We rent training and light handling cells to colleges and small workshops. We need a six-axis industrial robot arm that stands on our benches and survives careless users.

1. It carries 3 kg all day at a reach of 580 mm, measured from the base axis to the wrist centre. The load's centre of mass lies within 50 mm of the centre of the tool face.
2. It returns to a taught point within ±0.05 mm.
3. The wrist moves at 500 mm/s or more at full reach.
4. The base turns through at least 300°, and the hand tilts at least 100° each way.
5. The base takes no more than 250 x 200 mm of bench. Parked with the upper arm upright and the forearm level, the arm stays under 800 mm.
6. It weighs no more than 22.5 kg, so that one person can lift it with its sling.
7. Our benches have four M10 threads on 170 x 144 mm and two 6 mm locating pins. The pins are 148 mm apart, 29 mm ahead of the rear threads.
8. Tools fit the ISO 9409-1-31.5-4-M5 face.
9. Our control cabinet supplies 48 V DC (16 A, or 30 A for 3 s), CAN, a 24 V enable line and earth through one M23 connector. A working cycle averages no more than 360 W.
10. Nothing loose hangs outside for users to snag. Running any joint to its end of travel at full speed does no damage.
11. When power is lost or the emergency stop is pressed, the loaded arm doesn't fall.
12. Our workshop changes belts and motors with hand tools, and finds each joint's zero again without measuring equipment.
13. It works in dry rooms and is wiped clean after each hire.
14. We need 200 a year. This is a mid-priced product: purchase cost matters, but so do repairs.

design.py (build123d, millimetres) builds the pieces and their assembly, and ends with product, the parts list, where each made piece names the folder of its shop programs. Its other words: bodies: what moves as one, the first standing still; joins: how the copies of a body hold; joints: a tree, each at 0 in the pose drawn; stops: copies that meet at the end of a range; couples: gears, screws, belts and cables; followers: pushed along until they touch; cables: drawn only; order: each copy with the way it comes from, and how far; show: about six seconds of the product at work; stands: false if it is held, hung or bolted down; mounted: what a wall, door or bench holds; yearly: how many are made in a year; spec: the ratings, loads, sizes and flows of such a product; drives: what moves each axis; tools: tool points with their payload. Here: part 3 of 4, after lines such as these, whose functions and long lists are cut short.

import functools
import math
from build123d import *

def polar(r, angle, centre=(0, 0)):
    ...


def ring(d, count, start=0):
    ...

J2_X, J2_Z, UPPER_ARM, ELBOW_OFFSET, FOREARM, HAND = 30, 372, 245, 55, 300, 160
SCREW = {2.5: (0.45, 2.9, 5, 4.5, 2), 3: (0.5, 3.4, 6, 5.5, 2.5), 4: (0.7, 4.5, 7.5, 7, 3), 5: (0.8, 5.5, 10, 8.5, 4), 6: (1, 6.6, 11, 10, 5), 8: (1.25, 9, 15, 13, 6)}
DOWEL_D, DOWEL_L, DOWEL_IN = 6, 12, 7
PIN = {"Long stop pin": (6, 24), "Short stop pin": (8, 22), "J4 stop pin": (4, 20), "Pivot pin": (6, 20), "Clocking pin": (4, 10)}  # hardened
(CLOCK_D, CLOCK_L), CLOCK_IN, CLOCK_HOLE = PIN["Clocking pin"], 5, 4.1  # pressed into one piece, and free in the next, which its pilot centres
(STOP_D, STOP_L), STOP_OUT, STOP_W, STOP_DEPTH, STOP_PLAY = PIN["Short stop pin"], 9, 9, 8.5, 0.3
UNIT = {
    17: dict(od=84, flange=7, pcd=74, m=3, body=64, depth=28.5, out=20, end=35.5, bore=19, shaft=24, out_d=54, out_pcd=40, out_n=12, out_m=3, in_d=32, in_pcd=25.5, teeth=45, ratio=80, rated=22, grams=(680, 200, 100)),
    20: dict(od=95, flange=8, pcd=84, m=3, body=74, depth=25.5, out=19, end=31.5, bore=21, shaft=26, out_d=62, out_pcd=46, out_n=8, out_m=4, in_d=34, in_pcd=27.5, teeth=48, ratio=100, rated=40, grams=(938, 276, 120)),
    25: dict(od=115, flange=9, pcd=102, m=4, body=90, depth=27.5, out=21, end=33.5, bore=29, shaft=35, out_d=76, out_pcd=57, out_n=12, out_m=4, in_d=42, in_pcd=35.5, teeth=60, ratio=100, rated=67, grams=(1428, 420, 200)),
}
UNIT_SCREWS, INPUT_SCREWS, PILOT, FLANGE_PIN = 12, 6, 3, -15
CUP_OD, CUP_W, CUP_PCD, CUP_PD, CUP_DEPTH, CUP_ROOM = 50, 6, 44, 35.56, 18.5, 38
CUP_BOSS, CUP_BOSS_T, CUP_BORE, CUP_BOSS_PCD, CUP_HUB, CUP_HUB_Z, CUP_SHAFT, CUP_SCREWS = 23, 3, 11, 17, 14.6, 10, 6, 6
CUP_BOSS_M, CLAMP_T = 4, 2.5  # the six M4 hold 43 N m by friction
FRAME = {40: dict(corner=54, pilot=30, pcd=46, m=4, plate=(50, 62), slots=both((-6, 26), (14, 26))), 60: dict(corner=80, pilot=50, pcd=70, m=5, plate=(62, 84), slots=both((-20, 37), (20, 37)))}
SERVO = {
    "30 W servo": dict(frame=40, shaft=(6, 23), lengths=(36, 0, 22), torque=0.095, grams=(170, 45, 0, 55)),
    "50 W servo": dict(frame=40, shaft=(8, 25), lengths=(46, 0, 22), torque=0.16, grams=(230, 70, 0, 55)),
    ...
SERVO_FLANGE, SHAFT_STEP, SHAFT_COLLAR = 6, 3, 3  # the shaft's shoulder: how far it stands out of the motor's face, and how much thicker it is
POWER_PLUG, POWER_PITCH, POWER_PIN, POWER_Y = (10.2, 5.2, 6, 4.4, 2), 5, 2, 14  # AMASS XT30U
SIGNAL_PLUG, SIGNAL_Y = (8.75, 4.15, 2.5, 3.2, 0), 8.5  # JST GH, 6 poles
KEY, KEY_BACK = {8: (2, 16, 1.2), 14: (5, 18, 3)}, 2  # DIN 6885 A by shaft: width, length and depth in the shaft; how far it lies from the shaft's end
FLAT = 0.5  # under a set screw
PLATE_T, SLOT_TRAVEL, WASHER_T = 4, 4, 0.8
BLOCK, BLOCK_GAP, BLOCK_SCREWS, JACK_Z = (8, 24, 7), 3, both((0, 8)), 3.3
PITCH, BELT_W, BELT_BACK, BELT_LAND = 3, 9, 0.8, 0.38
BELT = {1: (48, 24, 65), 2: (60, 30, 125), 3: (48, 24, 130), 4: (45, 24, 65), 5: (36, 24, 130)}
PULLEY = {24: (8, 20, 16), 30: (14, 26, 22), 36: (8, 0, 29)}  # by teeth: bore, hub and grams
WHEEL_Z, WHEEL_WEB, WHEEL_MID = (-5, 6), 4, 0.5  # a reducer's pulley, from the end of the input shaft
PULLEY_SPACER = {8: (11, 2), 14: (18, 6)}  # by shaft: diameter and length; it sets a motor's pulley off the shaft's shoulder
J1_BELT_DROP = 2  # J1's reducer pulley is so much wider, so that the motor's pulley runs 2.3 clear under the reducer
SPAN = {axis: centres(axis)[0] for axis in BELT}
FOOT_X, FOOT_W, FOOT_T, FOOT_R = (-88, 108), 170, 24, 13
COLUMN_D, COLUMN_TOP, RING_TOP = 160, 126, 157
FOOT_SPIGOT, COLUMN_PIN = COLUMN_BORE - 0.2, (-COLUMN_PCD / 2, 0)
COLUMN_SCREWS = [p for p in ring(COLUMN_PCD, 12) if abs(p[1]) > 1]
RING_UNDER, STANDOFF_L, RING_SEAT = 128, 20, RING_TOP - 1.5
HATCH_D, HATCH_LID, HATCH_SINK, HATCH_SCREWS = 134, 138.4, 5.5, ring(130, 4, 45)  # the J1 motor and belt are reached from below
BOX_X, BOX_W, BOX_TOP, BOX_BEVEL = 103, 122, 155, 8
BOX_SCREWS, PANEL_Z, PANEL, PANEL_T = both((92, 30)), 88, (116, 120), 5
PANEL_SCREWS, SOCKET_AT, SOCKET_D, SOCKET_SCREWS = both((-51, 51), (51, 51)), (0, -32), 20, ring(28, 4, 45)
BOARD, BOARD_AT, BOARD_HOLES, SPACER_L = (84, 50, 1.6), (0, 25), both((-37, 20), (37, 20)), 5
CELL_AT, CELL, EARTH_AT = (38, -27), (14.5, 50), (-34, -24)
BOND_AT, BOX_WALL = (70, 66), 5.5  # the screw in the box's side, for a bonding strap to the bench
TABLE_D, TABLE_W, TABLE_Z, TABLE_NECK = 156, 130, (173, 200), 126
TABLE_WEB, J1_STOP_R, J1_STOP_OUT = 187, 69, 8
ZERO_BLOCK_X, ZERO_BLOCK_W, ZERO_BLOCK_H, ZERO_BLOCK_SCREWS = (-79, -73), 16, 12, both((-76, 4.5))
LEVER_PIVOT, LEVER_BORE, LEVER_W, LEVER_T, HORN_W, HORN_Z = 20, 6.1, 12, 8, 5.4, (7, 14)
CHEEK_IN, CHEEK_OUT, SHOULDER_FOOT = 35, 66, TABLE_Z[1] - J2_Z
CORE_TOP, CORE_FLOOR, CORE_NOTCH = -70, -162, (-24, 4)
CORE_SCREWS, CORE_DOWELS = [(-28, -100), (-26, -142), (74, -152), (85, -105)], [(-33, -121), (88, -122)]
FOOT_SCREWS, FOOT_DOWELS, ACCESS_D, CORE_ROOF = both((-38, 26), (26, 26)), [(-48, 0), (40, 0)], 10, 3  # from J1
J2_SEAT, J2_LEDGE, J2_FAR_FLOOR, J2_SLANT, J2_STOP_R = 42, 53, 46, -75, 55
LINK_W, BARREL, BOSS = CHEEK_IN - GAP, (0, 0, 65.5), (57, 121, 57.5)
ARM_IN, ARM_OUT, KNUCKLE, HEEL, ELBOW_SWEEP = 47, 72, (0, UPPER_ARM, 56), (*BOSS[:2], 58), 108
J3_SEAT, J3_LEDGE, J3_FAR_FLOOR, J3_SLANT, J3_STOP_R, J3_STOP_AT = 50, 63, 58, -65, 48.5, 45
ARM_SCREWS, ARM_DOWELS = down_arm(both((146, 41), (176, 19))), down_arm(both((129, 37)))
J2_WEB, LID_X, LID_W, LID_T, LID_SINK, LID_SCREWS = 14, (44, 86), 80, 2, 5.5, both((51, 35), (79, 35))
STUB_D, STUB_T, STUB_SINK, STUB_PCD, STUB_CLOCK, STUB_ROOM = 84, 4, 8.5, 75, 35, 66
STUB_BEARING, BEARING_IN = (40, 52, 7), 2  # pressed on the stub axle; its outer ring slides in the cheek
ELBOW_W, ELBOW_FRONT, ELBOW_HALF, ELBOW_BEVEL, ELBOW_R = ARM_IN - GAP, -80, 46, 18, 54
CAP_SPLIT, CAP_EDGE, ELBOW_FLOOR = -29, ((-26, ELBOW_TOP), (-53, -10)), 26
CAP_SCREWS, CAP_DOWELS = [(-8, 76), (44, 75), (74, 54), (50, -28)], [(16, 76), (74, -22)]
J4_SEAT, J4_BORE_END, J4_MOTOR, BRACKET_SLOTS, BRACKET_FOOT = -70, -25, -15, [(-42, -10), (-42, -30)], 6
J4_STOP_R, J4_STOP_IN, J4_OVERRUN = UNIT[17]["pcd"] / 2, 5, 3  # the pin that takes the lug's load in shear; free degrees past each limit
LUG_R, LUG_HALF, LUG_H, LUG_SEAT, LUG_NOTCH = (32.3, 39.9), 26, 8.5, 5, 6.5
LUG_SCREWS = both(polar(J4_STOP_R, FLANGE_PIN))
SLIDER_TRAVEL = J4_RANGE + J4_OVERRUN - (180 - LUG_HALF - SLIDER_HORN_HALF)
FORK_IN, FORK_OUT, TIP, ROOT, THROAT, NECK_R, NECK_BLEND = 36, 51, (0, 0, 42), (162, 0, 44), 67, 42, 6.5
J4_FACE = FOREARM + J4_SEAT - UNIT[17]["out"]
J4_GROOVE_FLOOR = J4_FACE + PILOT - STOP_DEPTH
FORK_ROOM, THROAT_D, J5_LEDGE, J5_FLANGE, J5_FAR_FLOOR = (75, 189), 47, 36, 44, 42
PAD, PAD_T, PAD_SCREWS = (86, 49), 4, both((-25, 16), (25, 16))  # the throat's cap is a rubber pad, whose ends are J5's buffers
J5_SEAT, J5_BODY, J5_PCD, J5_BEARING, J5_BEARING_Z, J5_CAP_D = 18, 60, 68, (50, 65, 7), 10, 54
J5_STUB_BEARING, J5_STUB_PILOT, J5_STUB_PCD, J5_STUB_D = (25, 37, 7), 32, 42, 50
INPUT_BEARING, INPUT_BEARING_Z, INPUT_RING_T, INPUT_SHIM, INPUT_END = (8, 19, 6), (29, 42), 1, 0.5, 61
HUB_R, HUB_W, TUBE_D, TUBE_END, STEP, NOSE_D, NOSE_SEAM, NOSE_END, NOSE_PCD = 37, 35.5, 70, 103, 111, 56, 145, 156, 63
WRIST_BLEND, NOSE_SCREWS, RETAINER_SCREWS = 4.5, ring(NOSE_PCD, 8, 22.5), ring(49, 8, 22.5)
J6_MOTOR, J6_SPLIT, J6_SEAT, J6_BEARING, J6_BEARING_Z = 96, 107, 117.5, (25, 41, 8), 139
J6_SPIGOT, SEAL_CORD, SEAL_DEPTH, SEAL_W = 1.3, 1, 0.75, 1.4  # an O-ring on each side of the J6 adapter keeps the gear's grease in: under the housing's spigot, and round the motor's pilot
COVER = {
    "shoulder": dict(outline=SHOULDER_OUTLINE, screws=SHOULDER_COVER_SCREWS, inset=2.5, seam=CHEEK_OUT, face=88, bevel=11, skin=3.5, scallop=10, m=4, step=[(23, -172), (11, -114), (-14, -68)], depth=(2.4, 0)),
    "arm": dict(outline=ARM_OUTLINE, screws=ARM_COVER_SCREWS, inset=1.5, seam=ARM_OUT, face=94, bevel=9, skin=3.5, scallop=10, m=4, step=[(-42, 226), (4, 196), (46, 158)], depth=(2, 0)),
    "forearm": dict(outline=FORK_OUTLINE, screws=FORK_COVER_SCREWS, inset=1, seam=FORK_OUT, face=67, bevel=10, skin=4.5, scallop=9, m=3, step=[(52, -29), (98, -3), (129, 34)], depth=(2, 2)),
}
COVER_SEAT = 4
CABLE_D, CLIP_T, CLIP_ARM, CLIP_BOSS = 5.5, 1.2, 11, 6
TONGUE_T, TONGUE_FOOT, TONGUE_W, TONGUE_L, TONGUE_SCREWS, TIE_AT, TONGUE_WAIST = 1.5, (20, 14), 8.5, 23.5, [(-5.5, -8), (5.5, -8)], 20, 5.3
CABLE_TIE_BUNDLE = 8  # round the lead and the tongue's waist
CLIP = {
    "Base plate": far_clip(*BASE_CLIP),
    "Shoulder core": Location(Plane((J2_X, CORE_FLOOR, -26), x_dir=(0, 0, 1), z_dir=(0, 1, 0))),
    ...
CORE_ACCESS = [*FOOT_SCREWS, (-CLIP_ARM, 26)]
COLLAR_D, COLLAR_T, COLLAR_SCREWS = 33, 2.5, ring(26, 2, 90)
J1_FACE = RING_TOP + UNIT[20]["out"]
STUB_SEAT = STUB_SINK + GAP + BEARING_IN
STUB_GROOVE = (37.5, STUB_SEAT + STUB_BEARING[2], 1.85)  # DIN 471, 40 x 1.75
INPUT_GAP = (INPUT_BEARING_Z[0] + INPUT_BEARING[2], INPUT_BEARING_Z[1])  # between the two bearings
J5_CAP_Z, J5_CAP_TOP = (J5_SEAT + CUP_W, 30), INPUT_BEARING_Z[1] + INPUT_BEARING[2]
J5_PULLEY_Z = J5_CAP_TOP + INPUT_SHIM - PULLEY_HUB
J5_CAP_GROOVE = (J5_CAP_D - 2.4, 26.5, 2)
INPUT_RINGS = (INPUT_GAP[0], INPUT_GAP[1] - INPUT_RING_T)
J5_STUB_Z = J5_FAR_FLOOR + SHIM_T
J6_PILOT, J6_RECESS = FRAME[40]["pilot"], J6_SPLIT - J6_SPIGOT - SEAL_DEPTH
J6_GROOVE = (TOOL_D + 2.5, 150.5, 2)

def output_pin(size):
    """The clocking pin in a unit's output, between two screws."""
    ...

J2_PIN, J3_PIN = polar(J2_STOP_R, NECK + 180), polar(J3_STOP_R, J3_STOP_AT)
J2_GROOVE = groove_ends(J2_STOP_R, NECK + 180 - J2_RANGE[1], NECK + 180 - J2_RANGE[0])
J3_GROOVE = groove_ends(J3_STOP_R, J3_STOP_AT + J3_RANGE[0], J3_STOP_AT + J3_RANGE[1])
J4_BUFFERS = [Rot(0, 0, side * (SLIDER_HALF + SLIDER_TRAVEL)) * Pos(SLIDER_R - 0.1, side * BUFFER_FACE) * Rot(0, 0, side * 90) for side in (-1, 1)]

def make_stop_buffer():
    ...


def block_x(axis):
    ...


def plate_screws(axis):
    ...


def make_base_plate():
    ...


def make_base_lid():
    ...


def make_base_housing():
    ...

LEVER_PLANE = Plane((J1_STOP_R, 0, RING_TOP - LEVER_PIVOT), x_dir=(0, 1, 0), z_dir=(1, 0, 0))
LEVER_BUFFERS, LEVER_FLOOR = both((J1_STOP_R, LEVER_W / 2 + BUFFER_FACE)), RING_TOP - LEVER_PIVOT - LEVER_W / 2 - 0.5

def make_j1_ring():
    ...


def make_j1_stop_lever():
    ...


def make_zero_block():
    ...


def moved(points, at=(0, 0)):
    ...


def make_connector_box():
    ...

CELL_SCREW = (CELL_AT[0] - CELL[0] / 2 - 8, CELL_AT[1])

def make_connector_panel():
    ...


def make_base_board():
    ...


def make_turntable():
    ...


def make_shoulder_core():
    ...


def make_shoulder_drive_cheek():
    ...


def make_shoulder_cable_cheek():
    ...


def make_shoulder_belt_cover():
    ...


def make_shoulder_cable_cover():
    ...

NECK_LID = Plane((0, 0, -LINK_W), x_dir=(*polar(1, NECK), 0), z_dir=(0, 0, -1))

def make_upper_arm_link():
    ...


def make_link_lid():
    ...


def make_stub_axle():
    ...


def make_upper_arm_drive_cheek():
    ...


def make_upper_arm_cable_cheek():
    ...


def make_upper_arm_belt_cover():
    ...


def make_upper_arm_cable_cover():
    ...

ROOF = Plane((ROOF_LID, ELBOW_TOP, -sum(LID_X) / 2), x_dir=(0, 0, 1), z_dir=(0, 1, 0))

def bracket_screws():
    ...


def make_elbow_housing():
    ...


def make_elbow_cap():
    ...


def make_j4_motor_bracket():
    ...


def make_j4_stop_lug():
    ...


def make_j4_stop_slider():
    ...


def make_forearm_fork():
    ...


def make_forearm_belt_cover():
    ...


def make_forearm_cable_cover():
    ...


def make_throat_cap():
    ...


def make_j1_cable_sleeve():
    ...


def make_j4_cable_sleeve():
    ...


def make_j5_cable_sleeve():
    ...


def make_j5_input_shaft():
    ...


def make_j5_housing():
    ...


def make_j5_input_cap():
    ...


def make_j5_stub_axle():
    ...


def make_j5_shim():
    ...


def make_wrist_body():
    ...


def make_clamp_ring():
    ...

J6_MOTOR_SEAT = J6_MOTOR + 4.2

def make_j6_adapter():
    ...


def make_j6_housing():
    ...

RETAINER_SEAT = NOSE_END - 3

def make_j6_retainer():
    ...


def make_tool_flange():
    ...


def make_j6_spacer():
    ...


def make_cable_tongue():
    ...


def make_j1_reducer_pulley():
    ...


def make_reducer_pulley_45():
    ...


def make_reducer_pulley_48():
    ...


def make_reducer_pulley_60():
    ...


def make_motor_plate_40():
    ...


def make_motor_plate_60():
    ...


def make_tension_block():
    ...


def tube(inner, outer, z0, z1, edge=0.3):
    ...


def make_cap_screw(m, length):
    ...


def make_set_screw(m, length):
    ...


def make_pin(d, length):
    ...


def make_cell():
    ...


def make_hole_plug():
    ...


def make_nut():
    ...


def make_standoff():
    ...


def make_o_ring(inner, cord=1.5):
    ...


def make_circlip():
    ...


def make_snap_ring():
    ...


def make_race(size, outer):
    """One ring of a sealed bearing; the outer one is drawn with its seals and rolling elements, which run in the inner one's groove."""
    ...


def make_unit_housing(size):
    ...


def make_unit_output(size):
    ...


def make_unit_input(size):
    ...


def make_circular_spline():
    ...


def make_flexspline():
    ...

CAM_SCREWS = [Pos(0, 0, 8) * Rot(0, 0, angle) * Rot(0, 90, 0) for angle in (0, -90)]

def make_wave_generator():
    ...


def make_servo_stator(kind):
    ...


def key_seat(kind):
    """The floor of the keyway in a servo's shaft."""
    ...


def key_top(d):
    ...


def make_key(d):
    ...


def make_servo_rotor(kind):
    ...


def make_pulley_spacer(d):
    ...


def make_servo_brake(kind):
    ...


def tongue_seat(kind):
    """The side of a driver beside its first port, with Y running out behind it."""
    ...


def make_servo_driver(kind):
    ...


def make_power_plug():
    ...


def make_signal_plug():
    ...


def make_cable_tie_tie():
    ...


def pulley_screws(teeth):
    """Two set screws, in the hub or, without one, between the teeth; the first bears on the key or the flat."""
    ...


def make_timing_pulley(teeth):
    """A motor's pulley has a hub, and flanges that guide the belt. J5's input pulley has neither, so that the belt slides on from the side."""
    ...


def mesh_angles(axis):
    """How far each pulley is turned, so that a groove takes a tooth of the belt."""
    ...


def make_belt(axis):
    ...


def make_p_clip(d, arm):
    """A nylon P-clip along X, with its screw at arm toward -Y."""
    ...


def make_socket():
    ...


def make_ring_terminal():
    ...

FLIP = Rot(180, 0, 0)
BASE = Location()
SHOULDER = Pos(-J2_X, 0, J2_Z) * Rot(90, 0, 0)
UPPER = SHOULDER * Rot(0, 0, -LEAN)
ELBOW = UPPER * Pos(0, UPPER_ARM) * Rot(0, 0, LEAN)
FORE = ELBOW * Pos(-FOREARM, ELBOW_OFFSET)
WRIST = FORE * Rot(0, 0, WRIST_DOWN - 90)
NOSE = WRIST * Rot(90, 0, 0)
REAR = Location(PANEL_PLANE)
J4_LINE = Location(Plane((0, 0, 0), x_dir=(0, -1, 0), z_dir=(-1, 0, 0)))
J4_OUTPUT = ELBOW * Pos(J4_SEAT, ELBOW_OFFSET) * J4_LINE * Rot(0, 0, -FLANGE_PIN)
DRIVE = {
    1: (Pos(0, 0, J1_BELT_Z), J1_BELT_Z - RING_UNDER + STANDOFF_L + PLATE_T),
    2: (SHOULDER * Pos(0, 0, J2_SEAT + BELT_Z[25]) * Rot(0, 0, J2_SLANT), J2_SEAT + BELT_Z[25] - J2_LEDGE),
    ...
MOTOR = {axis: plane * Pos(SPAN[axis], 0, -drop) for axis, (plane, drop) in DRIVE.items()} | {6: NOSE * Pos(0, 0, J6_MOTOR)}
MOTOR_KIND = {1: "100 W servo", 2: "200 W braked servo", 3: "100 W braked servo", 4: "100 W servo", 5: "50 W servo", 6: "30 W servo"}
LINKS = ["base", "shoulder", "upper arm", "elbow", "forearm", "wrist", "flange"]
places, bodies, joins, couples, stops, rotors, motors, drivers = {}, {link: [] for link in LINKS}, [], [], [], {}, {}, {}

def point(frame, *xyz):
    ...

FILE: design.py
def way(frame, *xyz):
    return [round(v, 6) for v in (frame * Pos(*(xyz or (0, 0, 1)))).position - frame.position]


def fit(piece, body, *where):
    """Adds copies of a piece to a body, and gives their names."""
    had = places.setdefault(piece, [])
    names = [f"{piece}-{len(had) + k + 1}" for k in range(len(where))]
    had += where
    bodies.setdefault(body, []).extend(names)
    return names


def put(names, frame=BASE, travel=260, toward=(0, 0, 1)):
    return {"put": names, "from": way(frame, *toward), "travel": travel}


def first(names):
    return {"put": names}


def group(name, steps, frame=BASE, travel=260, toward=(0, 0, 1)):
    return [{"group": name, "steps": steps}, put(["@" + name], frame, travel, toward)]


def spread(frame, points, z, down=False):
    return [frame * Pos(x, y, z) * (FLIP if down else BASE) for x, y in points]


def screws(m, length, body, frame, points, z, down=False):
    where = spread(frame, points, z, down)
    return put(fit(f"Screw M{m}x{length}", body, *where), where[0])


def pressed(piece, body, host, where, frame=None, join="press"):
    names = fit(piece, body, *where)
    joins.extend([name, host, join] for name in names)
    return put(names, frame or where[0])


def dowels(body, host, frame, points, face, down=False):
    return pressed("Dowel", body, host, [place * Pos(0, 0, -DOWEL_IN) for place in spread(frame, points, face, down)])


def pin(piece, body, host, frame, at, face, out, down=False):
    """A hardened pin, pressed in until it stands so far out."""
    return pressed(piece, body, host, [spread(frame, [at], face, down)[0] * Pos(0, 0, out - PIN[piece][1])])


def clocking_pin(body, host, frame, at, face):
    return pin("Clocking pin", body, host, frame, at, face, CLOCK_L - CLOCK_IN)


def sleeve(axis, body, place, travel=260):
    return [put(fit(f"J{axis} cable sleeve", body, place), place, travel), screws(3, 8, body, place, COLLAR_SCREWS, COLLAR_T) | {"travel": travel}]


def link_lid(body, frame, on):
    place = frame * Location(on) * Pos(0, 0, -LID_SINK)
    return [put(fit("Link lid", body, place), place), screws(3, 8, body, place, LID_SCREWS, LID_T)]


def bearing(name, outer, inner, place):
    """outer, inner: the body of each ring, and the copy that it is pressed to, if it isn't only clamped."""
    rings = fit(f"{name} outer ring", outer[0], place) + fit(f"{name} inner ring", inner[0], place)
    joins.extend([ring_name, host, "press"] for ring_name, (_, host) in zip(rings, (outer, inner)) if host)
    return rings


def hollow_unit(axis, size, seat, output, holes=slice(None)):
    """The reducer of an axis with its screws and its pulley. seat, output: the places of the fixed and the turning side. holes: those of the flange that get their screws now."""
    u, fixed, name, shaft = UNIT[size], LINKS[axis - 1], f"Size {size} reducer", f"J{axis} input"
    wheel = DRIVE[axis][0] * Rot(0, 0, mesh_angles(axis)[0]) * (FLIP if axis in (1, 4) else BASE) * Pos(0, 0, -WHEEL_MID - J1_BELT_DROP * (axis == 1))
    parts = fit(f"{name} housing", fixed, seat) + fit(f"{name} output", LINKS[axis], output) + fit(f"{name} input", shaft, wheel * Pos(0, 0, -u["end"]) * FLIP)
    pulley = fit("J1 reducer pulley" if axis == 1 else f"Reducer pulley {u['teeth']}", shaft, wheel)
    rotors[shaft] = (fixed, seat, pulley[0])
    couples.append({"follows": shaft, "drive": f"J{axis}", "ratio": -u["ratio"], "between": [parts[2], parts[1]], "unit": True})
    steps = [first(parts), clocking_pin(LINKS[axis], parts[1], output, output_pin(size), u["out"]), put(pulley, wheel), screws(3, 8, shaft, wheel, ring(u["in_pcd"], INPUT_SCREWS), WHEEL_WEB)]
    return [*group(f"J{axis} reducer", steps, seat), screws(u["m"], 16, fixed, seat, ring(u["pcd"], UNIT_SCREWS)[holes], u["flange"])]


def output_screws(size, length, body, output, grip):
    u = UNIT[size]
    return screws(u["out_m"], length, body, output, ring(u["out_pcd"], u["out_n"]), u["out"] + grip)


def set_screws(m, body, hub, radial, seats):
    """seats: the radius at which each one bears."""
    return [put(fit(f"Set screw M{m}x4", body, hub * place * Pos(0, 0, seat + 4)), hub * place, 60) for place, seat in zip(radial, seats)]


def on_flat(d):
    return d / 2 - FLAT, d / 2


def servo(axis, turn=0):
    kind, body, face = MOTOR_KIND[axis], LINKS[axis - 1], MOTOR[axis]
    parts = [name for part in ("stator", "driver", "brake")[: 2 + ("braked" in kind)] for name in fit(f"{kind} {part}", body, face)] + fit(f"{kind} rotor", f"J{axis} rotor", face * Rot(0, 0, turn))
    motors[axis], rotors[f"J{axis} rotor"] = [parts[0], parts[-1]], (body, face, None)
    drivers[axis] = parts[1]
    return first(parts)


def plugs(axis):
    face, back, sides = MOTOR[axis], -sum(SERVO[MOTOR_KIND[axis]]["lengths"]), (-1,) if axis in (1, 6) else (-1, 1)
    return [pressed(piece, LINKS[axis - 1], drivers[axis], spread(face, [(0, side * y) for side in sides], back), face * FLIP) for piece, y in (("Signal plug", SIGNAL_Y), ("Power plug", POWER_Y))]


def motor_steps(axis, plate):
    """A servo on its plate, with its keyed pulley pushed home on the spacer."""
    kind, body, face, rotor, teeth, turn = MOTOR_KIND[axis], LINKS[axis - 1], MOTOR[axis], f"J{axis} rotor", BELT[axis][1], mesh_angles(axis)[1]
    f, shaft, step = FRAME[SERVO[kind]["frame"]], SERVO[kind]["shaft"][0], face * Pos(0, 0, SHAFT_STEP)
    hub = step * Pos(0, 0, PULLEY_SPACER[shaft][1]) * Rot(0, 0, turn)
    steps = [servo(axis, turn), put(fit(f"Pulley spacer {shaft}", rotor, step), face),
             pressed(f"Key {KEY[shaft][0]}x{KEY[shaft][1]}", rotor, motors[axis][1], [face * Rot(0, 0, turn) * Location(key_seat(kind))]),
             put(fit(plate, body, face), face), screws(f["m"], 10, body, face, ring(f["pcd"], 4, 45), PLATE_T)]
    pulley = fit(f"Pulley {teeth}", rotor, hub)
    couples.append({"follows": rotor, "drive": f"J{axis} input", "between": [pulley[0], rotors[f"J{axis} input"][2]], "belt": f"J{axis} belt-1"})
    return [*steps, put(pulley, face), *set_screws(4, rotor, hub, pulley_screws(teeth), (key_top(shaft), shaft / 2))]


def slot_screws(length, body, frame, points, z, down=False):
    washers = spread(frame, points, z, down)
    return [put(fit("Washer M4", body, *washers), washers[0]), screws(4, length, body, frame, points, z + (-WASHER_T if down else WASHER_T), down)]


def belt(axis):
    return {"put": fit(f"J{axis} belt", LINKS[axis - 1], DRIVE[axis][0]), "in_place": "wound"}


def long_drive(axis):
    """Motor and tension block of a belt that lies under a cover."""
    body, frame = LINKS[axis - 1], SERVO[MOTOR_KIND[axis]]["frame"]
    ledge = MOTOR[axis] * Pos(-SPAN[axis], 0)
    block = ledge * Pos(block_x(axis), 0)
    jack = block * Pos(-BLOCK[0] / 2, 0, JACK_Z) * Rot(0, -90, 0)
    steps = [first(fit("Tension block", body, block)), put(fit("Nut M3", body, jack * Rot(0, 0, 30)), jack, 40), screws(3, 16, body, jack, [(0, 0)], 16 - BLOCK[0] - BLOCK_GAP)]
    return [*group(f"J{axis} motor", motor_steps(axis, f"Motor plate {frame}"), ledge), *slot_screws(12, body, ledge, plate_screws(axis), PLATE_T),
            *group(f"J{axis} tensioner", steps, ledge), screws(3, 12, body, block, BLOCK_SCREWS, BLOCK[2]), belt(axis)]


def stub_axle(axis, frame, face):
    """The far bearing is pressed on by its inner ring, and a circlip closes it."""
    body, place = LINKS[axis], frame * Pos(0, 0, STUB_SINK - face) * Rot(0, 0, STUB_CLOCK) * FLIP
    axle = fit("Stub axle", body, place)
    steps = [first(axle), put(bearing("Bearing 6808", (LINKS[axis - 1], None), (body, axle[0]), place * Pos(0, 0, STUB_SEAT)), place),
             pressed("Circlip", body, axle[0], [place * Pos(0, 0, STUB_GROOVE[1] + 0.05)], join="snap")]
    return [*group(f"J{axis} stub axle", steps, place), screws(4, 10, body, place, ring(STUB_PCD, 6), STUB_T)]


def far_cheek(piece, body, frame, inner, at, stop):
    """A cable cheek slides on over its bearing by hand, with the two buffers glued into its groove."""
    cheek, (r, *ends) = fit(piece, body, frame), stop
    buffers = [frame * Pos(*polar(r, angle, at), -inner - STOP_DEPTH) * Rot(0, 0, angle + turn) for angle, turn in zip(ends, (-90, 90))]
    return group(piece, [first(cheek), pressed("Stop buffer", body, cheek[0], buffers, join="glue")], frame * FLIP)


def cable_clip(piece, body, frame):
    place = frame * CLIP[piece]
    return [put(fit("Cable clip", body, place), place), screws(4, 8, body, place, [(0, -CLIP_ARM)], 2 * CLIP_T)]


def covers(link, title, body, frame):
    c = COVER[link]
    return [step for name, side in (("belt", 1), ("cable", -1))
            for step in (put(fit(f"{title} {name} cover", body, frame), frame, 100, (0, 0, side)), screws(c["m"], 12, body, frame, c["screws"], side * (c["seam"] + COVER_SEAT), side < 0))]


def flexspline(name, body, seat, length):
    return [put(fit(f"{name} flexspline", body, seat), seat), put(fit("Clamp ring", body, seat * Pos(0, 0, CUP_BOSS_T - CUP_DEPTH)), seat),
            screws(CUP_BOSS_M, length, body, seat, ring(CUP_BOSS_PCD, CUP_SCREWS), CUP_BOSS_T + CLAMP_T - CUP_DEPTH)]


def base_steps():
    seat, inside, board = Pos(0, 0, RING_TOP), REAR * Rot(0, 180, 0), REAR * Pos(*BOARD_AT, -SPACER_L) * Rot(0, 180, 0)
    under = Pos(0, 0, RING_UNDER) * FLIP
    clip, lug = REAR * Pos(*CELL_AT) * Rot(0, 180, 0) * Rot(0, 0, 90), REAR * Pos(*EARTH_AT) * Rot(0, 180, 0) * Rot(0, 0, -90)
    steps = [first(fit("Base plate", "base", BASE)), clocking_pin("base", "Base plate-1", BASE, COLUMN_PIN, FOOT_T), put(fit("Base housing", "base", BASE)), clocking_pin("base", "Base housing-1", BASE, COLUMN_PIN, COLUMN_TOP),
             put(fit("Connector box", "base", BASE)), screws(4, 20, "base", BASE, COLUMN_SCREWS + BOX_SCREWS, FOOT_T - 13, True)]
    lever, buffers = Location(LEVER_PLANE), [Pos(x, y, RING_TOP - STOP_DEPTH) * Rot(0, 0, math.copysign(90, y)) for x, y in LEVER_BUFFERS]
    drive = [first(fit("J1 ring", "base", BASE)), *hollow_unit(1, 20, seat, seat), put(fit("Standoff", "base", *spread(BASE, plate_screws(1), RING_UNDER, True)), under),
             *group("J1 motor", motor_steps(1, "Motor plate 40"), under), *slot_screws(12, "base", BASE, plate_screws(1), RING_UNDER - STANDOFF_L - PLATE_T, True), belt(1),
             pressed("Stop buffer", "base", "J1 ring-1", buffers, join="glue"), put(fit("J1 stop lever", "base", lever * Pos(0, 0, -LEVER_T / 2))), pin("Pivot pin", "base", "J1 ring-1", lever, (0, 0), 0, 10),
             put(fit("Zero block", "base", BASE)), screws(3, 20, "base", BASE, ZERO_BLOCK_SCREWS, RING_TOP + ZERO_BLOCK_H)]
    panel = [first(fit("Connector panel", "base", REAR)), put(fit("Base socket", "base", REAR * Pos(*SOCKET_AT, PANEL_T)), REAR), screws(2.5, 8, "base", REAR, moved(SOCKET_SCREWS, SOCKET_AT), PANEL_T + 3),
             put(fit("Board spacer", "base", *spread(board, BOARD_HOLES, -SPACER_L)), inside), put(fit("Base board", "base", board), inside), screws(3, 10, "base", board, BOARD_HOLES, BOARD[2]),
             put(fit("Cell clip", "base", clip), inside), put(fit("Backup cell", "base", clip * Pos(0, 0, CELL[0] / 2 + CLIP_T) * Rot(0, 90, 0)), REAR, 80, (0, -1, 0)),
             put(fit("Earth terminal", "base", lug), inside), *slot_screws(8, "base", REAR, [CELL_SCREW], -2 * CLIP_T, True), screws(4, 5, "base", REAR, [EARTH_AT], -0.8, True)]
    joins.append(["Cell clip-1", "Backup cell-1", "clamp"])
    return [*steps, *group("J1 drive", drive), screws(4, 35, "base", BASE, COLUMN_SCREWS, RING_SEAT), *group("panel", panel, REAR), screws(4, 10, "base", REAR, PANEL_SCREWS, PANEL_T),
            *slot_screws(8, "base", Location(Plane.XZ), [BOND_AT], BOX_W / 2)]


def shoulder_steps():
    body, seat = "shoulder", SHOULDER * Pos(0, 0, J2_SEAT) * FLIP
    table = [first(fit("Turntable", body, BASE)), pin("Long stop pin", body, "Turntable-1", BASE, (-J1_STOP_R, 0), TABLE_Z[0], J1_STOP_OUT, True), dowels(body, "Turntable-1", BASE, FOOT_DOWELS, TABLE_Z[1])]
    steps = [*group("turntable", table), output_screws(20, 16, body, Pos(0, 0, RING_TOP), TABLE_WEB - J1_FACE), *sleeve(1, body, Pos(0, 0, TABLE_WEB)), put(fit("Shoulder core", body, SHOULDER))]
    for side, points in ((1, FOOT_SCREWS[1::2]), (-1, FOOT_SCREWS[::2])):
        steps.append({"put": fit("Screw M8x25", body, *spread(BASE, points, J2_Z + CORE_FLOOR)), "path": [[0, 0, 28], way(SHOULDER, 0, 0, 100 * side)]})
    steps += [{"put": step["put"], "path": [[0, 0, 12], way(SHOULDER, 0, 0, -100)]} for step in cable_clip("Shoulder core", body, SHOULDER)]
    steps.append(pressed("Access plug", body, "Shoulder core-1", spread(BASE, CORE_ACCESS, J2_Z + CORE_TOP), join="snap"))
    steps += [dowels(body, "Shoulder core-1", SHOULDER, pins, side * CHEEK_IN, side < 0) for side, pins in ((1, CORE_DOWELS), (-1, CORE_DOWELS[1:]))]
    cheek = [first(fit("Shoulder drive cheek", body, SHOULDER)), *hollow_unit(2, 25, seat, UPPER * Pos(0, 0, J2_SEAT) * FLIP)]
    return [*steps, *group("J2 cheek", cheek, SHOULDER), screws(6, 30, body, SHOULDER, CORE_SCREWS, J2_LEDGE), *long_drive(2)]


def upper_arm_steps():
    body, back = "upper arm", UPPER * FLIP
    steps = [put(fit("Upper arm link", body, UPPER), back), output_screws(25, 12, body, UPPER * Pos(0, 0, J2_SEAT) * FLIP, J2_SEAT - UNIT[25]["out"] - J2_WEB)]
    steps += [*cable_clip("Upper arm link", body, UPPER), *stub_axle(2, UPPER, LINK_W), *link_lid(body, UPPER, NECK_LID), pin("Short stop pin", body, "Upper arm link-1", UPPER, J2_PIN, -LINK_W, STOP_OUT, True),
              *far_cheek("Shoulder cable cheek", "shoulder", SHOULDER, CHEEK_IN, (0, 0), J2_GROOVE), screws(6, 20, "shoulder", SHOULDER, CORE_SCREWS, -J2_FAR_FLOOR, True), *cable_clip("Shoulder cable cheek", "shoulder", SHOULDER)]
    steps += [dowels(body, "Upper arm link-1", UPPER, pins, side * LINK_W, side < 0) for side, pins in ((1, ARM_DOWELS), (-1, ARM_DOWELS[1:]))]
    cheek = [first(fit("Upper arm drive cheek", body, UPPER)), *hollow_unit(3, 20, UPPER * Pos(0, UPPER_ARM, J3_SEAT) * FLIP, ELBOW * Pos(0, 0, J3_SEAT) * FLIP)]
    return [*steps, *group("J3 cheek", cheek, UPPER), screws(6, 40, body, UPPER, ARM_SCREWS, J3_LEDGE), *long_drive(3)]

def elbow_steps():
    body, back, seat = "elbow", ELBOW * FLIP, J4_OUTPUT * Rot(0, 0, 180)
    lug = seat * Rot(0, 0, FLANGE_PIN) * Pos(0, 0, UNIT[17]["flange"])
    housing = [first(fit("Elbow housing", body, ELBOW)), *hollow_unit(4, 17, seat, J4_OUTPUT, slice(1, -1)), pin("J4 stop pin", body, "Size 17 reducer housing-1", seat, polar(J4_STOP_R, FLANGE_PIN), 0, PIN["J4 stop pin"][1] - J4_STOP_IN),
               put(fit("J4 stop lug", body, lug), lug), screws(3, 20, body, lug, LUG_SCREWS, LUG_SEAT), dowels(body, "Elbow housing-1", ELBOW, CAP_DOWELS, CAP_SPLIT, True)]
    steps = [*group("elbow", housing, back), output_screws(20, 10, body, ELBOW * Pos(0, 0, J3_SEAT) * FLIP, J3_SEAT - UNIT[20]["out"] - ELBOW_FLOOR),
             *group("J4 motor", motor_steps(4, "J4 motor bracket") + plugs(4), back), *slot_screws(12, body, ELBOW, bracket_screws(), ELBOW_FLOOR - BRACKET_FOOT, True), belt(4),
             *cable_clip("Elbow housing", body, ELBOW), *group("elbow cap", [first(fit("Elbow cap", body, ELBOW)), *cable_clip("Elbow cap", body, ELBOW)], back), screws(4, 20, body, ELBOW, CAP_SCREWS, 4.5 - ELBOW_W, True)]
    return [*steps, *link_lid(body, ELBOW, ROOF), *stub_axle(3, ELBOW, ELBOW_W), pin("Short stop pin", body, "Elbow cap-1", ELBOW, J3_PIN, -ELBOW_W, STOP_OUT, True),
            *far_cheek("Upper arm cable cheek", "upper arm", UPPER, ARM_IN, KNUCKLE, J3_GROOVE), screws(6, 35, "upper arm", UPPER, ARM_SCREWS, -J3_FAR_FLOOR, True), *cable_clip("Upper arm cable cheek", "upper arm", UPPER)]


def forearm_steps():
    body, ahead = "forearm", FORE * J4_LINE
    floor = ahead * Pos(0, 0, -J4_GROOVE_FLOOR) * FLIP
    fork = [first(fit("Forearm fork", body, FORE)), pressed("Stop buffer", body, "Forearm fork-1", [floor * place for place in J4_BUFFERS], join="glue"), put(fit("J4 stop slider", "J4 stop", floor), floor)]
    stops.extend({"joint": "J4 stop", "at": side * SLIDER_TRAVEL, "between": ["J4 stop slider-1", buffer]} for side, buffer in zip((1, -1), fork[1]["put"]))
    return [*group("fork", fork, ahead), output_screws(17, 25, body, J4_OUTPUT, J4_FACE - FORK_ROOM[1]),
            *sleeve(4, body, ahead * Pos(0, 0, -FORK_ROOM[1]) * Rot(0, 0, 90), 340), put(fit("Throat cap", body, ahead * Pos(0, 0, -THROAT - PAD_T)), ahead), *slot_screws(10, body, ahead, PAD_SCREWS, -THROAT)]


def j6_steps():
    """The lead is plugged and tied on the bench, and drawn out through the J5 sleeve as the motor goes in."""
    body, seat, up = "wrist", NOSE * Pos(0, 0, J6_SEAT) * FLIP, NOSE * FLIP
    nose = [first(fit("J6 housing", body, NOSE)), put(bearing("Crossed roller bearing", (body, None), ("flange", None), NOSE * Pos(0, 0, J6_BEARING_Z)), NOSE)]
    retainer = [first(fit("J6 retainer", body, NOSE)), put(fit("O-ring 40", body, NOSE * Pos(0, 0, J6_GROOVE[1] + J6_GROOVE[2] / 2)), NOSE)]
    nose += [*group("retainer", retainer, NOSE), screws(2.5, 16, body, NOSE, RETAINER_SCREWS, RETAINER_SEAT), put(fit("Tool flange", "flange", NOSE), NOSE), put(fit("J6 spacer", "flange", NOSE), up),
             *flexspline("J6", "flange", seat, 16), put(fit("J6 circular spline", body, seat), up), screws(3, 12, body, seat, ring(CUP_PCD, CUP_SCREWS), CUP_W)]
    tongue = MOTOR[6] * Location(tongue_seat(MOTOR_KIND[6]))
    motor = [servo(6), put(fit("Cable tongue", body, tongue), tongue), screws(3, 6, body, tongue, TONGUE_SCREWS, TONGUE_T), *plugs(6),
             {"put": fit("Cable tie", body, tongue * Pos(0, TIE_AT, CABLE_TIE_BUNDLE / 2 - CABLE_D)), "in_place": "tied"},
             put(fit("O-ring 30", body, MOTOR[6] * Pos(0, 0, SEAL_DEPTH / 2)), NOSE),
             put(fit("J6 adapter", body, NOSE), NOSE), screws(4, 10, body, NOSE, ring(FRAME[40]["pcd"], 4, 45), J6_MOTOR_SEAT), put(fit("J6 wave generator", "J6 rotor", seat), NOSE),
             *set_screws(3, "J6 rotor", seat, CAM_SCREWS, on_flat(CUP_SHAFT))]
    joins.append(["Cable tie-1", "Cable tongue-1", "tie"])
    couples.append({"follows": "J6 rotor", "drive": "J6", "ratio": -50, "between": ["J6 wave generator-1", "J6 flexspline-1"], "unit": True})
    return [*group("J6 motor", motor, NOSE), put(fit("O-ring 54", body, NOSE * Pos(0, 0, J6_RECESS + SEAL_DEPTH / 2)), NOSE), *group("J6 gear", nose, NOSE), screws(3, 16, body, NOSE, NOSE_SCREWS, STEP)]


def wrist_steps():
    body = "wrist"
    wrist = [first(fit("Wrist body", body, WRIST)), put(bearing("Bearing 6810", (body, "Wrist body-1"), ("forearm", None), WRIST * Pos(0, 0, J5_BEARING_Z)), WRIST),
             put(bearing("Bearing 6805", (body, "Wrist body-1"), ("forearm", None), WRIST * Pos(0, 0, -HUB_W)), WRIST * FLIP), *flexspline("J5", body, WRIST * Pos(0, 0, J5_SEAT), 12)]
    return group("wrist", wrist, FORE * J4_LINE)


def j5_steps():
    body, shaft, seat, back = "forearm", "J5 input", FORE * Pos(0, 0, J5_SEAT), FORE * FLIP
    line = FORE * Rot(0, 0, mesh_angles(5)[0])
    hub, cam = line * Pos(0, 0, J5_PULLEY_Z), line * Pos(0, 0, J5_SEAT)
    rotors[shaft] = (body, seat, "Pulley 36-1")
    couples.append({"follows": shaft, "drive": "J5", "ratio": -100, "between": ["J5 wave generator-1", "J5 flexspline-1"], "unit": True})
    cap = [first(fit("J5 input cap", body, FORE)), put(fit("O-ring 51", body, FORE * Pos(0, 0, J5_CAP_GROOVE[1] + J5_CAP_GROOVE[2] / 2)), back)]
    inner, outer = (bearing("Bearing 698", (body, None), (shaft, "J5 input shaft-1"), FORE * Pos(0, 0, z)) for z in INPUT_BEARING_Z)
    cap += [pressed("Snap ring", body, "J5 input cap-1", [FORE * Pos(0, 0, z)], side, "snap") for z, side in zip(INPUT_RINGS, (back, FORE))]
    spindle = [first(fit("J5 input shaft", shaft, line)), put(inner, FORE), put(fit("Shaft spacer", shaft, FORE * Pos(0, 0, INPUT_GAP[0])), FORE), put(fit("J5 wave generator", shaft, cam), back),
               *set_screws(3, shaft, cam, CAM_SCREWS, on_flat(CUP_SHAFT))]
    cap += [*group("J5 cam", spindle, back), put(outer, FORE), put(fit("Shim ring", shaft, FORE * Pos(0, 0, J5_CAP_TOP)), FORE), put(fit("Pulley 36", shaft, hub), FORE),
            *set_screws(4, shaft, hub, pulley_screws(36), on_flat(INPUT_BEARING[0]))]
    return [put(fit("J5 housing", body, FORE), FORE), screws(3, 10, body, FORE, ring(J5_PCD, 6), J5_FLANGE + 3), put(fit("J5 shim", body, back * Pos(0, 0, J5_FAR_FLOOR)), back), put(fit("J5 stub axle", body, back), back),
            screws(3, 8, body, back, ring(J5_STUB_PCD, 4, 45), J5_STUB_Z + 3), *sleeve(5, body, back * Pos(0, 0, J5_STUB_Z + 3)),
            put(fit("J5 circular spline", body, seat), FORE), *group("J5 input", cap, FORE), screws(3, 20, body, FORE, ring(CUP_PCD, CUP_SCREWS), J5_CAP_Z[1]), *long_drive(5)]


def harness_steps():
    """The plugs and clips that are reached under the cable covers and through the base's hatch."""
    hatch = Pos(0, 0, HATCH_SINK) * FLIP
    return [*[step for axis in (1, 2, 3, 5) for step in plugs(axis)], *cable_clip("Forearm neck", "forearm", FORE), *cable_clip("Forearm fork", "forearm", FORE), *cable_clip("Base plate", "base", BASE),
            put(fit("Base lid", "base", hatch), hatch), screws(3, 8, "base", hatch, HATCH_SCREWS, LID_T)]


order = [*base_steps(), *shoulder_steps(), *upper_arm_steps(), *elbow_steps(), *forearm_steps(), *wrist_steps(), *j5_steps(), *j6_steps(), *harness_steps(),
         *covers("shoulder", "Shoulder", "shoulder", SHOULDER), *covers("arm", "Upper arm", "upper arm", UPPER), *covers("forearm", "Forearm", "forearm", FORE)]


def copies(piece, shape):
    return [place * shape for place in places[piece]]


if __name__ == "__main__":
    assembly = Compound(children=[
        *copies("Base plate", make_base_plate()),  # Base plate
        *copies("Base lid", make_base_lid()),  # Base lid
        *copies("Base housing", make_base_housing()),  # Base housing
        *copies("Connector box", make_connector_box()),  # Connector box
        *copies("J1 ring", make_j1_ring()),  # J1 ring
        *copies("Size 20 reducer housing", make_unit_housing(20)),  # Size 20 reducer housing
        *copies("Size 20 reducer output", make_unit_output(20)),  # Size 20 reducer output
        *copies("Size 20 reducer input", make_unit_input(20)),  # Size 20 reducer input
        *copies("J1 reducer pulley", make_j1_reducer_pulley()),  # J1 reducer pulley
        *copies("Reducer pulley 48", make_reducer_pulley_48()),  # Reducer pulley 48
        *copies("Standoff", make_standoff()),  # Standoff
        *copies("100 W servo stator", make_servo_stator("100 W servo")),  # 100 W servo stator
        *copies("100 W servo driver", make_servo_driver("100 W servo")),  # 100 W servo driver
        *copies("100 W servo rotor", make_servo_rotor("100 W servo")),  # 100 W servo rotor
        *copies("Power plug", make_power_plug()),  # Power plug
        *copies("Signal plug", make_signal_plug()),  # Signal plug
        *copies("Pulley spacer 8", make_pulley_spacer(8)),  # Pulley spacer 8
        *copies("Motor plate 40", make_motor_plate_40()),  # Motor plate 40
        *copies("Pulley 24", make_timing_pulley(24)),  # Pulley 24
        *copies("Key 2x16", make_key(8)),  # Key 2x16
        *copies("Washer M4", tube(4.3, 9, 0, WASHER_T, 0.05)),  # Washer M4
        *copies("J1 belt", make_belt(1)),  # J1 belt
        *copies("Long stop pin", make_pin(*PIN["Long stop pin"])),  # Long stop pin
        *copies("Short stop pin", make_pin(*PIN["Short stop pin"])),  # Short stop pin
        *copies("J4 stop pin", make_pin(*PIN["J4 stop pin"])),  # J4 stop pin
        *copies("Pivot pin", make_pin(*PIN["Pivot pin"])),  # Pivot pin
        *copies("Clocking pin", make_pin(*PIN["Clocking pin"])),  # Clocking pin
        *copies("J1 stop lever", make_j1_stop_lever()),  # J1 stop lever
        *copies("Stop buffer", make_stop_buffer()),  # Stop buffer
        *copies("Zero block", make_zero_block()),  # Zero block
        *copies("Connector panel", make_connector_panel()),  # Connector panel
        *copies("Base socket", make_socket()),  # Base socket
        *copies("Board spacer", tube(3.2, 6, 0, SPACER_L)),  # Board spacer
        *copies("Base board", make_base_board()),  # Base board
        *copies("Cell clip", make_p_clip(CELL[0], CELL[0] / 2 + 8)),  # Cell clip
        *copies("Backup cell", make_cell()),  # Backup cell
        *copies("Earth terminal", make_ring_terminal()),  # Earth terminal
        *copies("Turntable", make_turntable()),  # Turntable
        *copies("Dowel", make_pin(DOWEL_D, DOWEL_L)),  # Dowel
        *copies("J1 cable sleeve", make_j1_cable_sleeve()),  # J1 cable sleeve
        *copies("Shoulder core", make_shoulder_core()),  # Shoulder core
        *copies("Access plug", make_hole_plug()),  # Access plug
        *copies("Shoulder drive cheek", make_shoulder_drive_cheek()),  # Shoulder drive cheek
        *copies("Size 25 reducer housing", make_unit_housing(25)),  # Size 25 reducer housing
        *copies("Size 25 reducer output", make_unit_output(25)),  # Size 25 reducer output
        *copies("Size 25 reducer input", make_unit_input(25)),  # Size 25 reducer input
        *copies("Reducer pulley 60", make_reducer_pulley_60()),  # Reducer pulley 60
        *copies("Tension block", make_tension_block()),  # Tension block
        *copies("Nut M3", make_nut()),  # Nut M3
        *copies("200 W braked servo stator", make_servo_stator("200 W braked servo")),  # 200 W braked servo stator
        *copies("200 W braked servo driver", make_servo_driver("200 W braked servo")),  # 200 W braked servo driver
        *copies("200 W braked servo brake", make_servo_brake("200 W braked servo")),  # 200 W braked servo brake
        *copies("200 W braked servo rotor", make_servo_rotor("200 W braked servo")),  # 200 W braked servo rotor
        *copies("Motor plate 60", make_motor_plate_60()),  # Motor plate 60
        *copies("Pulley 30", make_timing_pulley(30)),  # Pulley 30
        *copies("Key 5x18", make_key(14)),  # Key 5x18
        *copies("Pulley spacer 14", make_pulley_spacer(14)),  # Pulley spacer 14
        *copies("J2 belt", make_belt(2)),  # J2 belt
        *copies("Upper arm link", make_upper_arm_link()),  # Upper arm link
        *copies("Stub axle", make_stub_axle()),  # Stub axle
        *copies("Link lid", make_link_lid()),  # Link lid
        *copies("Shoulder cable cheek", make_shoulder_cable_cheek()),  # Shoulder cable cheek
        *copies("Bearing 6808 outer ring", make_race(STUB_BEARING, True)),  # Bearing 6808 outer ring
        *copies("Bearing 6808 inner ring", make_race(STUB_BEARING, False)),  # Bearing 6808 inner ring
        *copies("Circlip", make_circlip()),  # Circlip
        *copies("Cable clip", make_p_clip(CABLE_D, CLIP_ARM)),  # Cable clip
        *copies("Upper arm drive cheek", make_upper_arm_drive_cheek()),  # Upper arm drive cheek
        *copies("100 W braked servo stator", make_servo_stator("100 W braked servo")),  # 100 W braked servo stator
        *copies("100 W braked servo driver", make_servo_driver("100 W braked servo")),  # 100 W braked servo driver
        *copies("100 W braked servo brake", make_servo_brake("100 W braked servo")),  # 100 W braked servo brake
        *copies("100 W braked servo rotor", make_servo_rotor("100 W braked servo")),  # 100 W braked servo rotor
        *copies("J3 belt", make_belt(3)),  # J3 belt
        *copies("Elbow housing", make_elbow_housing()),  # Elbow housing
        *copies("Size 17 reducer housing", make_unit_housing(17)),  # Size 17 reducer housing
        *copies("Size 17 reducer output", make_unit_output(17)),  # Size 17 reducer output
        *copies("Size 17 reducer input", make_unit_input(17)),  # Size 17 reducer input
        *copies("Reducer pulley 45", make_reducer_pulley_45()),  # Reducer pulley 45
        *copies("50 W servo stator", make_servo_stator("50 W servo")),  # 50 W servo stator
        *copies("50 W servo driver", make_servo_driver("50 W servo")),  # 50 W servo driver
        *copies("50 W servo rotor", make_servo_rotor("50 W servo")),  # 50 W servo rotor
        *copies("J4 motor bracket", make_j4_motor_bracket()),  # J4 motor bracket
        *copies("J4 belt", make_belt(4)),  # J4 belt
        *copies("Elbow cap", make_elbow_cap()),  # Elbow cap
        *copies("Upper arm cable cheek", make_upper_arm_cable_cheek()),  # Upper arm cable cheek
        *copies("Forearm fork", make_forearm_fork()),  # Forearm fork
        *copies("J4 stop lug", make_j4_stop_lug()),  # J4 stop lug
        *copies("J4 stop slider", make_j4_stop_slider()),  # J4 stop slider
        *copies("J4 cable sleeve", make_j4_cable_sleeve()),  # J4 cable sleeve
        *copies("Throat cap", make_throat_cap()),  # Throat cap
        *copies("J6 housing", make_j6_housing()),  # J6 housing
        *copies("Crossed roller bearing outer ring", make_race(J6_BEARING, True)),  # Crossed roller bearing outer ring
        *copies("Crossed roller bearing inner ring", make_race(J6_BEARING, False)),  # Crossed roller bearing inner ring
        *copies("J6 retainer", make_j6_retainer()),  # J6 retainer
        *copies("O-ring 40", make_o_ring(40)),  # O-ring 40
        *copies("Tool flange", make_tool_flange()),  # Tool flange
        *copies("J6 spacer", make_j6_spacer()),  # J6 spacer
        *copies("J6 flexspline", make_flexspline()),  # J6 flexspline
        *copies("Clamp ring", make_clamp_ring()),  # Clamp ring
        *copies("J6 circular spline", make_circular_spline()),  # J6 circular spline
        *copies("30 W servo stator", make_servo_stator("30 W servo")),  # 30 W servo stator
        *copies("30 W servo driver", make_servo_driver("30 W servo")),  # 30 W servo driver
        *copies("30 W servo rotor", make_servo_rotor("30 W servo")),  # 30 W servo rotor
        *copies("Cable tongue", make_cable_tongue()),  # Cable tongue
        *copies("Cable tie", make_cable_tie_tie()),  # Cable tie
        *copies("J6 adapter", make_j6_adapter()),  # J6 adapter
        *copies("O-ring 30", make_o_ring(J6_PILOT, SEAL_CORD)),  # O-ring 30
        *copies("O-ring 54", make_o_ring(NOSE_D - 2 * SEAL_CORD, SEAL_CORD)),  # O-ring 54
        *copies("J6 wave generator", make_wave_generator()),  # J6 wave generator
        *copies("Wrist body", make_wrist_body()),  # Wrist body
        *copies("Bearing 6810 outer ring", make_race(J5_BEARING, True)),  # Bearing 6810 outer ring
        *copies("Bearing 6810 inner ring", make_race(J5_BEARING, False)),  # Bearing 6810 inner ring
        *copies("Bearing 6805 outer ring", make_race(J5_STUB_BEARING, True)),  # Bearing 6805 outer ring
        *copies("Bearing 6805 inner ring", make_race(J5_STUB_BEARING, False)),  # Bearing 6805 inner ring
        *copies("J5 flexspline", make_flexspline()),  # J5 flexspline
        *copies("J5 input cap", make_j5_input_cap()),  # J5 input cap
        *copies("O-ring 51", make_o_ring(51)),  # O-ring 51
        *copies("Bearing 698 outer ring", make_race(INPUT_BEARING, True)),  # Bearing 698 outer ring
        *copies("Bearing 698 inner ring", make_race(INPUT_BEARING, False)),  # Bearing 698 inner ring
        *copies("J5 input shaft", make_j5_input_shaft()),  # J5 input shaft
        *copies("J5 wave generator", make_wave_generator()),  # J5 wave generator
        *copies("Shaft spacer", tube(INPUT_BEARING[0] + 0.1, 11, 0, INPUT_GAP[1] - INPUT_GAP[0], 0.1)),  # Shaft spacer
        *copies("Shim ring", tube(INPUT_BEARING[0] + 0.05, 14, 0, INPUT_SHIM, 0.05)),  # Shim ring
        *copies("Snap ring", make_snap_ring()),  # Snap ring
        *copies("Pulley 36", make_timing_pulley(36)),  # Pulley 36
        *copies("J5 housing", make_j5_housing()),  # J5 housing
        *copies("J5 stub axle", make_j5_stub_axle()),  # J5 stub axle
        *copies("J5 shim", make_j5_shim()),  # J5 shim
        *copies("J5 cable sleeve", make_j5_cable_sleeve()),  # J5 cable sleeve
        *copies("J5 circular spline", make_circular_spline()),  # J5 circular spline
        *copies("J5 belt", make_belt(5)),  # J5 belt
        *copies("Shoulder belt cover", make_shoulder_belt_cover()),  # Shoulder belt cover
        *copies("Shoulder cable cover", make_shoulder_cable_cover()),  # Shoulder cable cover
        *copies("Upper arm belt cover", make_upper_arm_belt_cover()),  # Upper arm belt cover
        *copies("Upper arm cable cover", make_upper_arm_cable_cover()),  # Upper arm cable cover
        *copies("Forearm belt cover", make_forearm_belt_cover()),  # Forearm belt cover
        *copies("Forearm cable cover", make_forearm_cable_cover()),  # Forearm cable cover
        *copies("Screw M2.5x8", make_cap_screw(2.5, 8)),  # Screw M2.5x8
        *copies("Screw M2.5x16", make_cap_screw(2.5, 16)),  # Screw M2.5x16
        *copies("Set screw M3x4", make_set_screw(3, 4)),  # Set screw M3x4
        *copies("Screw M3x6", make_cap_screw(3, 6)),  # Screw M3x6
        *copies("Screw M3x8", make_cap_screw(3, 8)),  # Screw M3x8
        *copies("Screw M3x10", make_cap_screw(3, 10)),  # Screw M3x10
        *copies("Screw M3x12", make_cap_screw(3, 12)),  # Screw M3x12
        *copies("Screw M3x16", make_cap_screw(3, 16)),  # Screw M3x16
        *copies("Screw M3x20", make_cap_screw(3, 20)),  # Screw M3x20
        *copies("Screw M3x25", make_cap_screw(3, 25)),  # Screw M3x25
        *copies("Set screw M4x4", make_set_screw(4, 4)),  # Set screw M4x4
        *copies("Screw M4x5", make_cap_screw(4, 5)),  # Screw M4x5
        *copies("Screw M4x8", make_cap_screw(4, 8)),  # Screw M4x8
        *copies("Screw M4x10", make_cap_screw(4, 10)),  # Screw M4x10
        *copies("Screw M4x12", make_cap_screw(4, 12)),  # Screw M4x12
        *copies("Screw M4x16", make_cap_screw(4, 16)),  # Screw M4x16
        *copies("Screw M4x20", make_cap_screw(4, 20)),  # Screw M4x20
        *copies("Screw M4x35", make_cap_screw(4, 35)),  # Screw M4x35
        *copies("Screw M5x10", make_cap_screw(5, 10)),  # Screw M5x10
        *copies("Screw M6x20", make_cap_screw(6, 20)),  # Screw M6x20
        *copies("Screw M6x30", make_cap_screw(6, 30)),  # Screw M6x30
        *copies("Screw M6x35", make_cap_screw(6, 35)),  # Screw M6x35
        *copies("Screw M6x40", make_cap_screw(6, 40)),  # Screw M6x40
        *copies("Screw M8x25", make_cap_screw(8, 25)),  # Screw M8x25
    ])


# ---------------------------------------------------------------- pieces

ALUMINIUM, SILVER = "aluminium 6061-T6", "silver anodised aluminium"
MADE = {
    (ALUMINIUM, SILVER): ["Base plate", "Base housing", "J1 ring", "Connector box", "Connector panel", "Turntable", "Shoulder core", "Shoulder drive cheek", "Shoulder cable cheek", "Shoulder belt cover",
                          "Shoulder cable cover", "Upper arm link", "Link lid", "Upper arm drive cheek", "Upper arm cable cheek", "Upper arm belt cover", "Upper arm cable cover", "Elbow housing", "Elbow cap",
                          "J4 motor bracket", "Forearm fork", "Forearm belt cover", "Forearm cable cover", "J5 housing", "J5 input cap", "J5 stub axle", "Wrist body", "J6 adapter", "J6 housing", "J6 retainer",
                          "Reducer pulley 45", "Reducer pulley 48", "Reducer pulley 60", "Motor plate 40", "Motor plate 60", "Stub axle", "Base lid", "Zero block", "J1 reducer pulley"],
    ("steel C45", "blackened steel"): ["Clamp ring", "J5 input shaft", "Tension block", "J1 stop lever", "J4 stop lug", "J4 stop slider", "J6 spacer"],
    ("stainless steel 304", "stainless steel"): ["Tool flange", "Cable tongue", "J5 shim"],
    ("acetal (POM)", "light grey plastic"): ["J1 cable sleeve", "J4 cable sleeve", "J5 cable sleeve"],
    ("rubber NBR", "grey rubber"): ["Throat cap", "Stop buffer"],
    ("FR4", "green plastic"): ["Base board"],
}


def bought(name, material, finish, grams, threads=(), **more):
    return {"bought": name, "material": material, "finish": finish, "grams": grams, **({"threads": list(threads)} if threads else {}), **more}


def tapped(m, points, z0, z1, place=BASE, male=False):
    return [{"male": male, "d": m, "pitch": SCREW[m][0], "from": point(place, x, y, z0), "to": point(place, x, y, z1)} for x, y in points]


def radial(m, where, bore_d, hub_d):
    return [thread for place in where for thread in tapped(m, [(0, 0)], hub_d / 2, bore_d / 2, place)]


pieces = {name: {"folder": name.lower().replace(" ", "_"), "material": material, "finish": finish} for (material, finish), names in MADE.items() for name in names}
pieces |= {name: {"bought": ("ISO4026 " if name.startswith("Set") else "ISO4762 ") + name.split()[-1]} for name in places if name.startswith(("Screw", "Set screw"))}
pieces |= {
    "Washer M4": {"bought": "ISO7089 M4"},
    "Nut M3": {"bought": "ISO4032 M3"},
    "Dowel": {"bought": f"ISO2338 {DOWEL_D}x{DOWEL_L}"},
    **{name: bought(f"hardened dowel pin {d} m6 x {length}, steel, ISO 8734", "bearing steel 100Cr6", "steel", round(0.0061 * d**2 * length, 1)) for name, (d, length) in PIN.items()},
    **{f"Key {w}x{length}": bought(f"parallel key DIN6885 A {w} x {w} x {length}, steel C45", "steel C45", "steel", round(0.0075 * w**2 * length, 1)) for w, length, _ in KEY.values()},
    "O-ring 30": {"bought": "ORING 30x1"},
    "O-ring 40": {"bought": "ORING 40x1.5"},
    "O-ring 51": {"bought": "ORING 51x1.5"},
    "O-ring 54": {"bought": "ORING 54x1"},
    "Circlip": bought("shaft circlip DIN 471 40 x 1.75, groove 37.5 x 1.85", "spring steel", "blackened steel", 6),
    "Snap ring": bought("bore snap ring SB 19, groove 19.8 x 1.1", "spring steel", "blackened steel", 0.6),
    "Standoff": bought("hexagon standoff M4 x 20, male and female", "brass C360", "brass", 7, tapped(4, [(0, 0)], 0, -8, male=True) + tapped(4, [(0, 0)], STANDOFF_L, STANDOFF_L - 8)),
    "Board spacer": bought("round spacer 3.2 x 6 x 5", "PA6", "white plastic", 0.1),
    "Shaft spacer": bought("bearing spacer 8 x 11 x 7", "steel C45", "steel", 2.4),
    "Shim ring": bought("shim ring DIN 988 8 x 14 x 0.5", "steel C45", "steel", 0.4),
    "Access plug": bought("hole plug 10 mm, flat head 13, panel 0.8 to 3.2", "PA6", "light grey plastic", 0.5),
    "Cable clip": bought("P-clip 5.5, hole 4.4", "PA6", "white plastic", 0.6),
    "Cell clip": bought("P-clip 14.5, hole 4.4", "PA6", "white plastic", 1.3),
    "Backup cell": bought("primary cell ER14505 3.6 V 2.4 Ah with leads and JST XH plug", "stainless steel 304", "purple plastic", 19),
    "Base socket": bought("M23 flange socket, 4 power poles 30 A and 4 signal poles, 250 V, keyed, screened", "zinc", "nickel", 48),
    "Earth terminal": bought("serrated crimp ring terminal M4, 1.5 mm2", "copper", "tin", 0.8),
    "Power plug": bought("keyed power plug AMASS XT30U-F, 2 poles, 15 A, 30 A peak, 500 V", "PA6", "yellow plastic", 1),
    "Signal plug": bought("keyed latching signal plug JST GHR-06V-S, 6 poles, 1 A, 50 V", "PBT-GF30", "white plastic", 0.2),
    "Cable tie": bought("cable tie 2.5 x 100, nylon, 80 N", "pa66", "natural white nylon", 0.3, flexible=True),
    **{f"Pulley spacer {d}": bought(f"bearing spacer {d} x {od} x {length}", "steel C45", "steel", round(0.0061 * (od**2 - d**2) * length, 1)) for d, (od, length) in PULLEY_SPACER.items()},
}
for size, u in UNIT.items():
    name = f"strain wave reducer, hollow unit {size}, {u['ratio']} to 1, {u['rated']} N m, bore {u['bore']}, output with spigot and pin hole"
    threads = (), tapped(u["out_m"], ring(u["out_pcd"], u["out_n"]), u["out"], u["out"] - 1.5 * u["out_m"]), tapped(3, ring(u["in_pcd"], INPUT_SCREWS), -u["end"], 4.5 - u["end"])
    pieces |= {f"Size {size} reducer {part}": bought(name, "alloy steel 42CrMo4", "steel", grams, holes) for part, grams, holes in zip(("housing", "output", "input"), u["grams"], threads)}
for axis, rating in ((5, "high torque, 100 to 1, 10 N m"), (6, "50 to 1, 5.4 N m")):
    for part, grams, holes in (("circular spline", 45, ()), ("flexspline", 18, ()), ("wave generator", 27, radial(3, CAM_SCREWS, CUP_SHAFT, CUP_HUB))):
        pieces[f"J{axis} {part}"] = bought(f"strain wave reducer, cup component set 14, {rating}, boss for 6 x M{CUP_BOSS_M}", "alloy steel 42CrMo4", "steel", grams, holes)

for kind, s in SERVO.items():
    f = FRAME[s["frame"]]
    name = f"integrated servo motor, frame {s['frame']}, 48 V {kind.split()[0]} W, {s['torque']} N m, 3000 rpm, CAN driver, multi-turn absolute encoder, safe torque off, dynamic braking"
    name += ", spring-applied holding brake 24 V on the driver's brake output" * ("braked" in kind) + (", keyed shaft" if s["shaft"][0] in KEY else ", shaft with flat and seal")
    looks = ("aluminium A380", "black paint"), ("steel C45", "steel"), ("steel C45", "black paint"), ("PA6-GF30", "black plastic")
    threads = {"stator": tapped(f["m"], ring(f["pcd"], 4, 45), 0, -SERVO_FLANGE), "driver": tapped(3, TONGUE_SCREWS, 0, -6, Location(tongue_seat(kind))) * (kind == MOTOR_KIND[6])}
    for part, look, grams in zip(("stator", "rotor", "brake", "driver"), looks, s["grams"]):
        if grams:
            pieces[f"{kind} {part}"] = bought(name, *look, grams, threads.get(part, ()))
for axis, (*_, teeth) in BELT.items():
    pieces[f"J{axis} belt"] = bought(f"timing belt HTD {teeth * PITCH}-3M-{BELT_W}", "rubber CR", "black rubber", round(0.065 * teeth))
for teeth, (shaft, hub, grams) in PULLEY.items():
    name = f"timing pulley HTD 3M, {teeth} teeth, for {BELT_W} mm belt, bore {shaft}, " + ("with keyway" if hub else "without hub or flanges")
    pieces[f"Pulley {teeth}"] = bought(name, ALUMINIUM, "aluminium", grams, radial(4, pulley_screws(teeth), shaft, hub or shaft + 16))
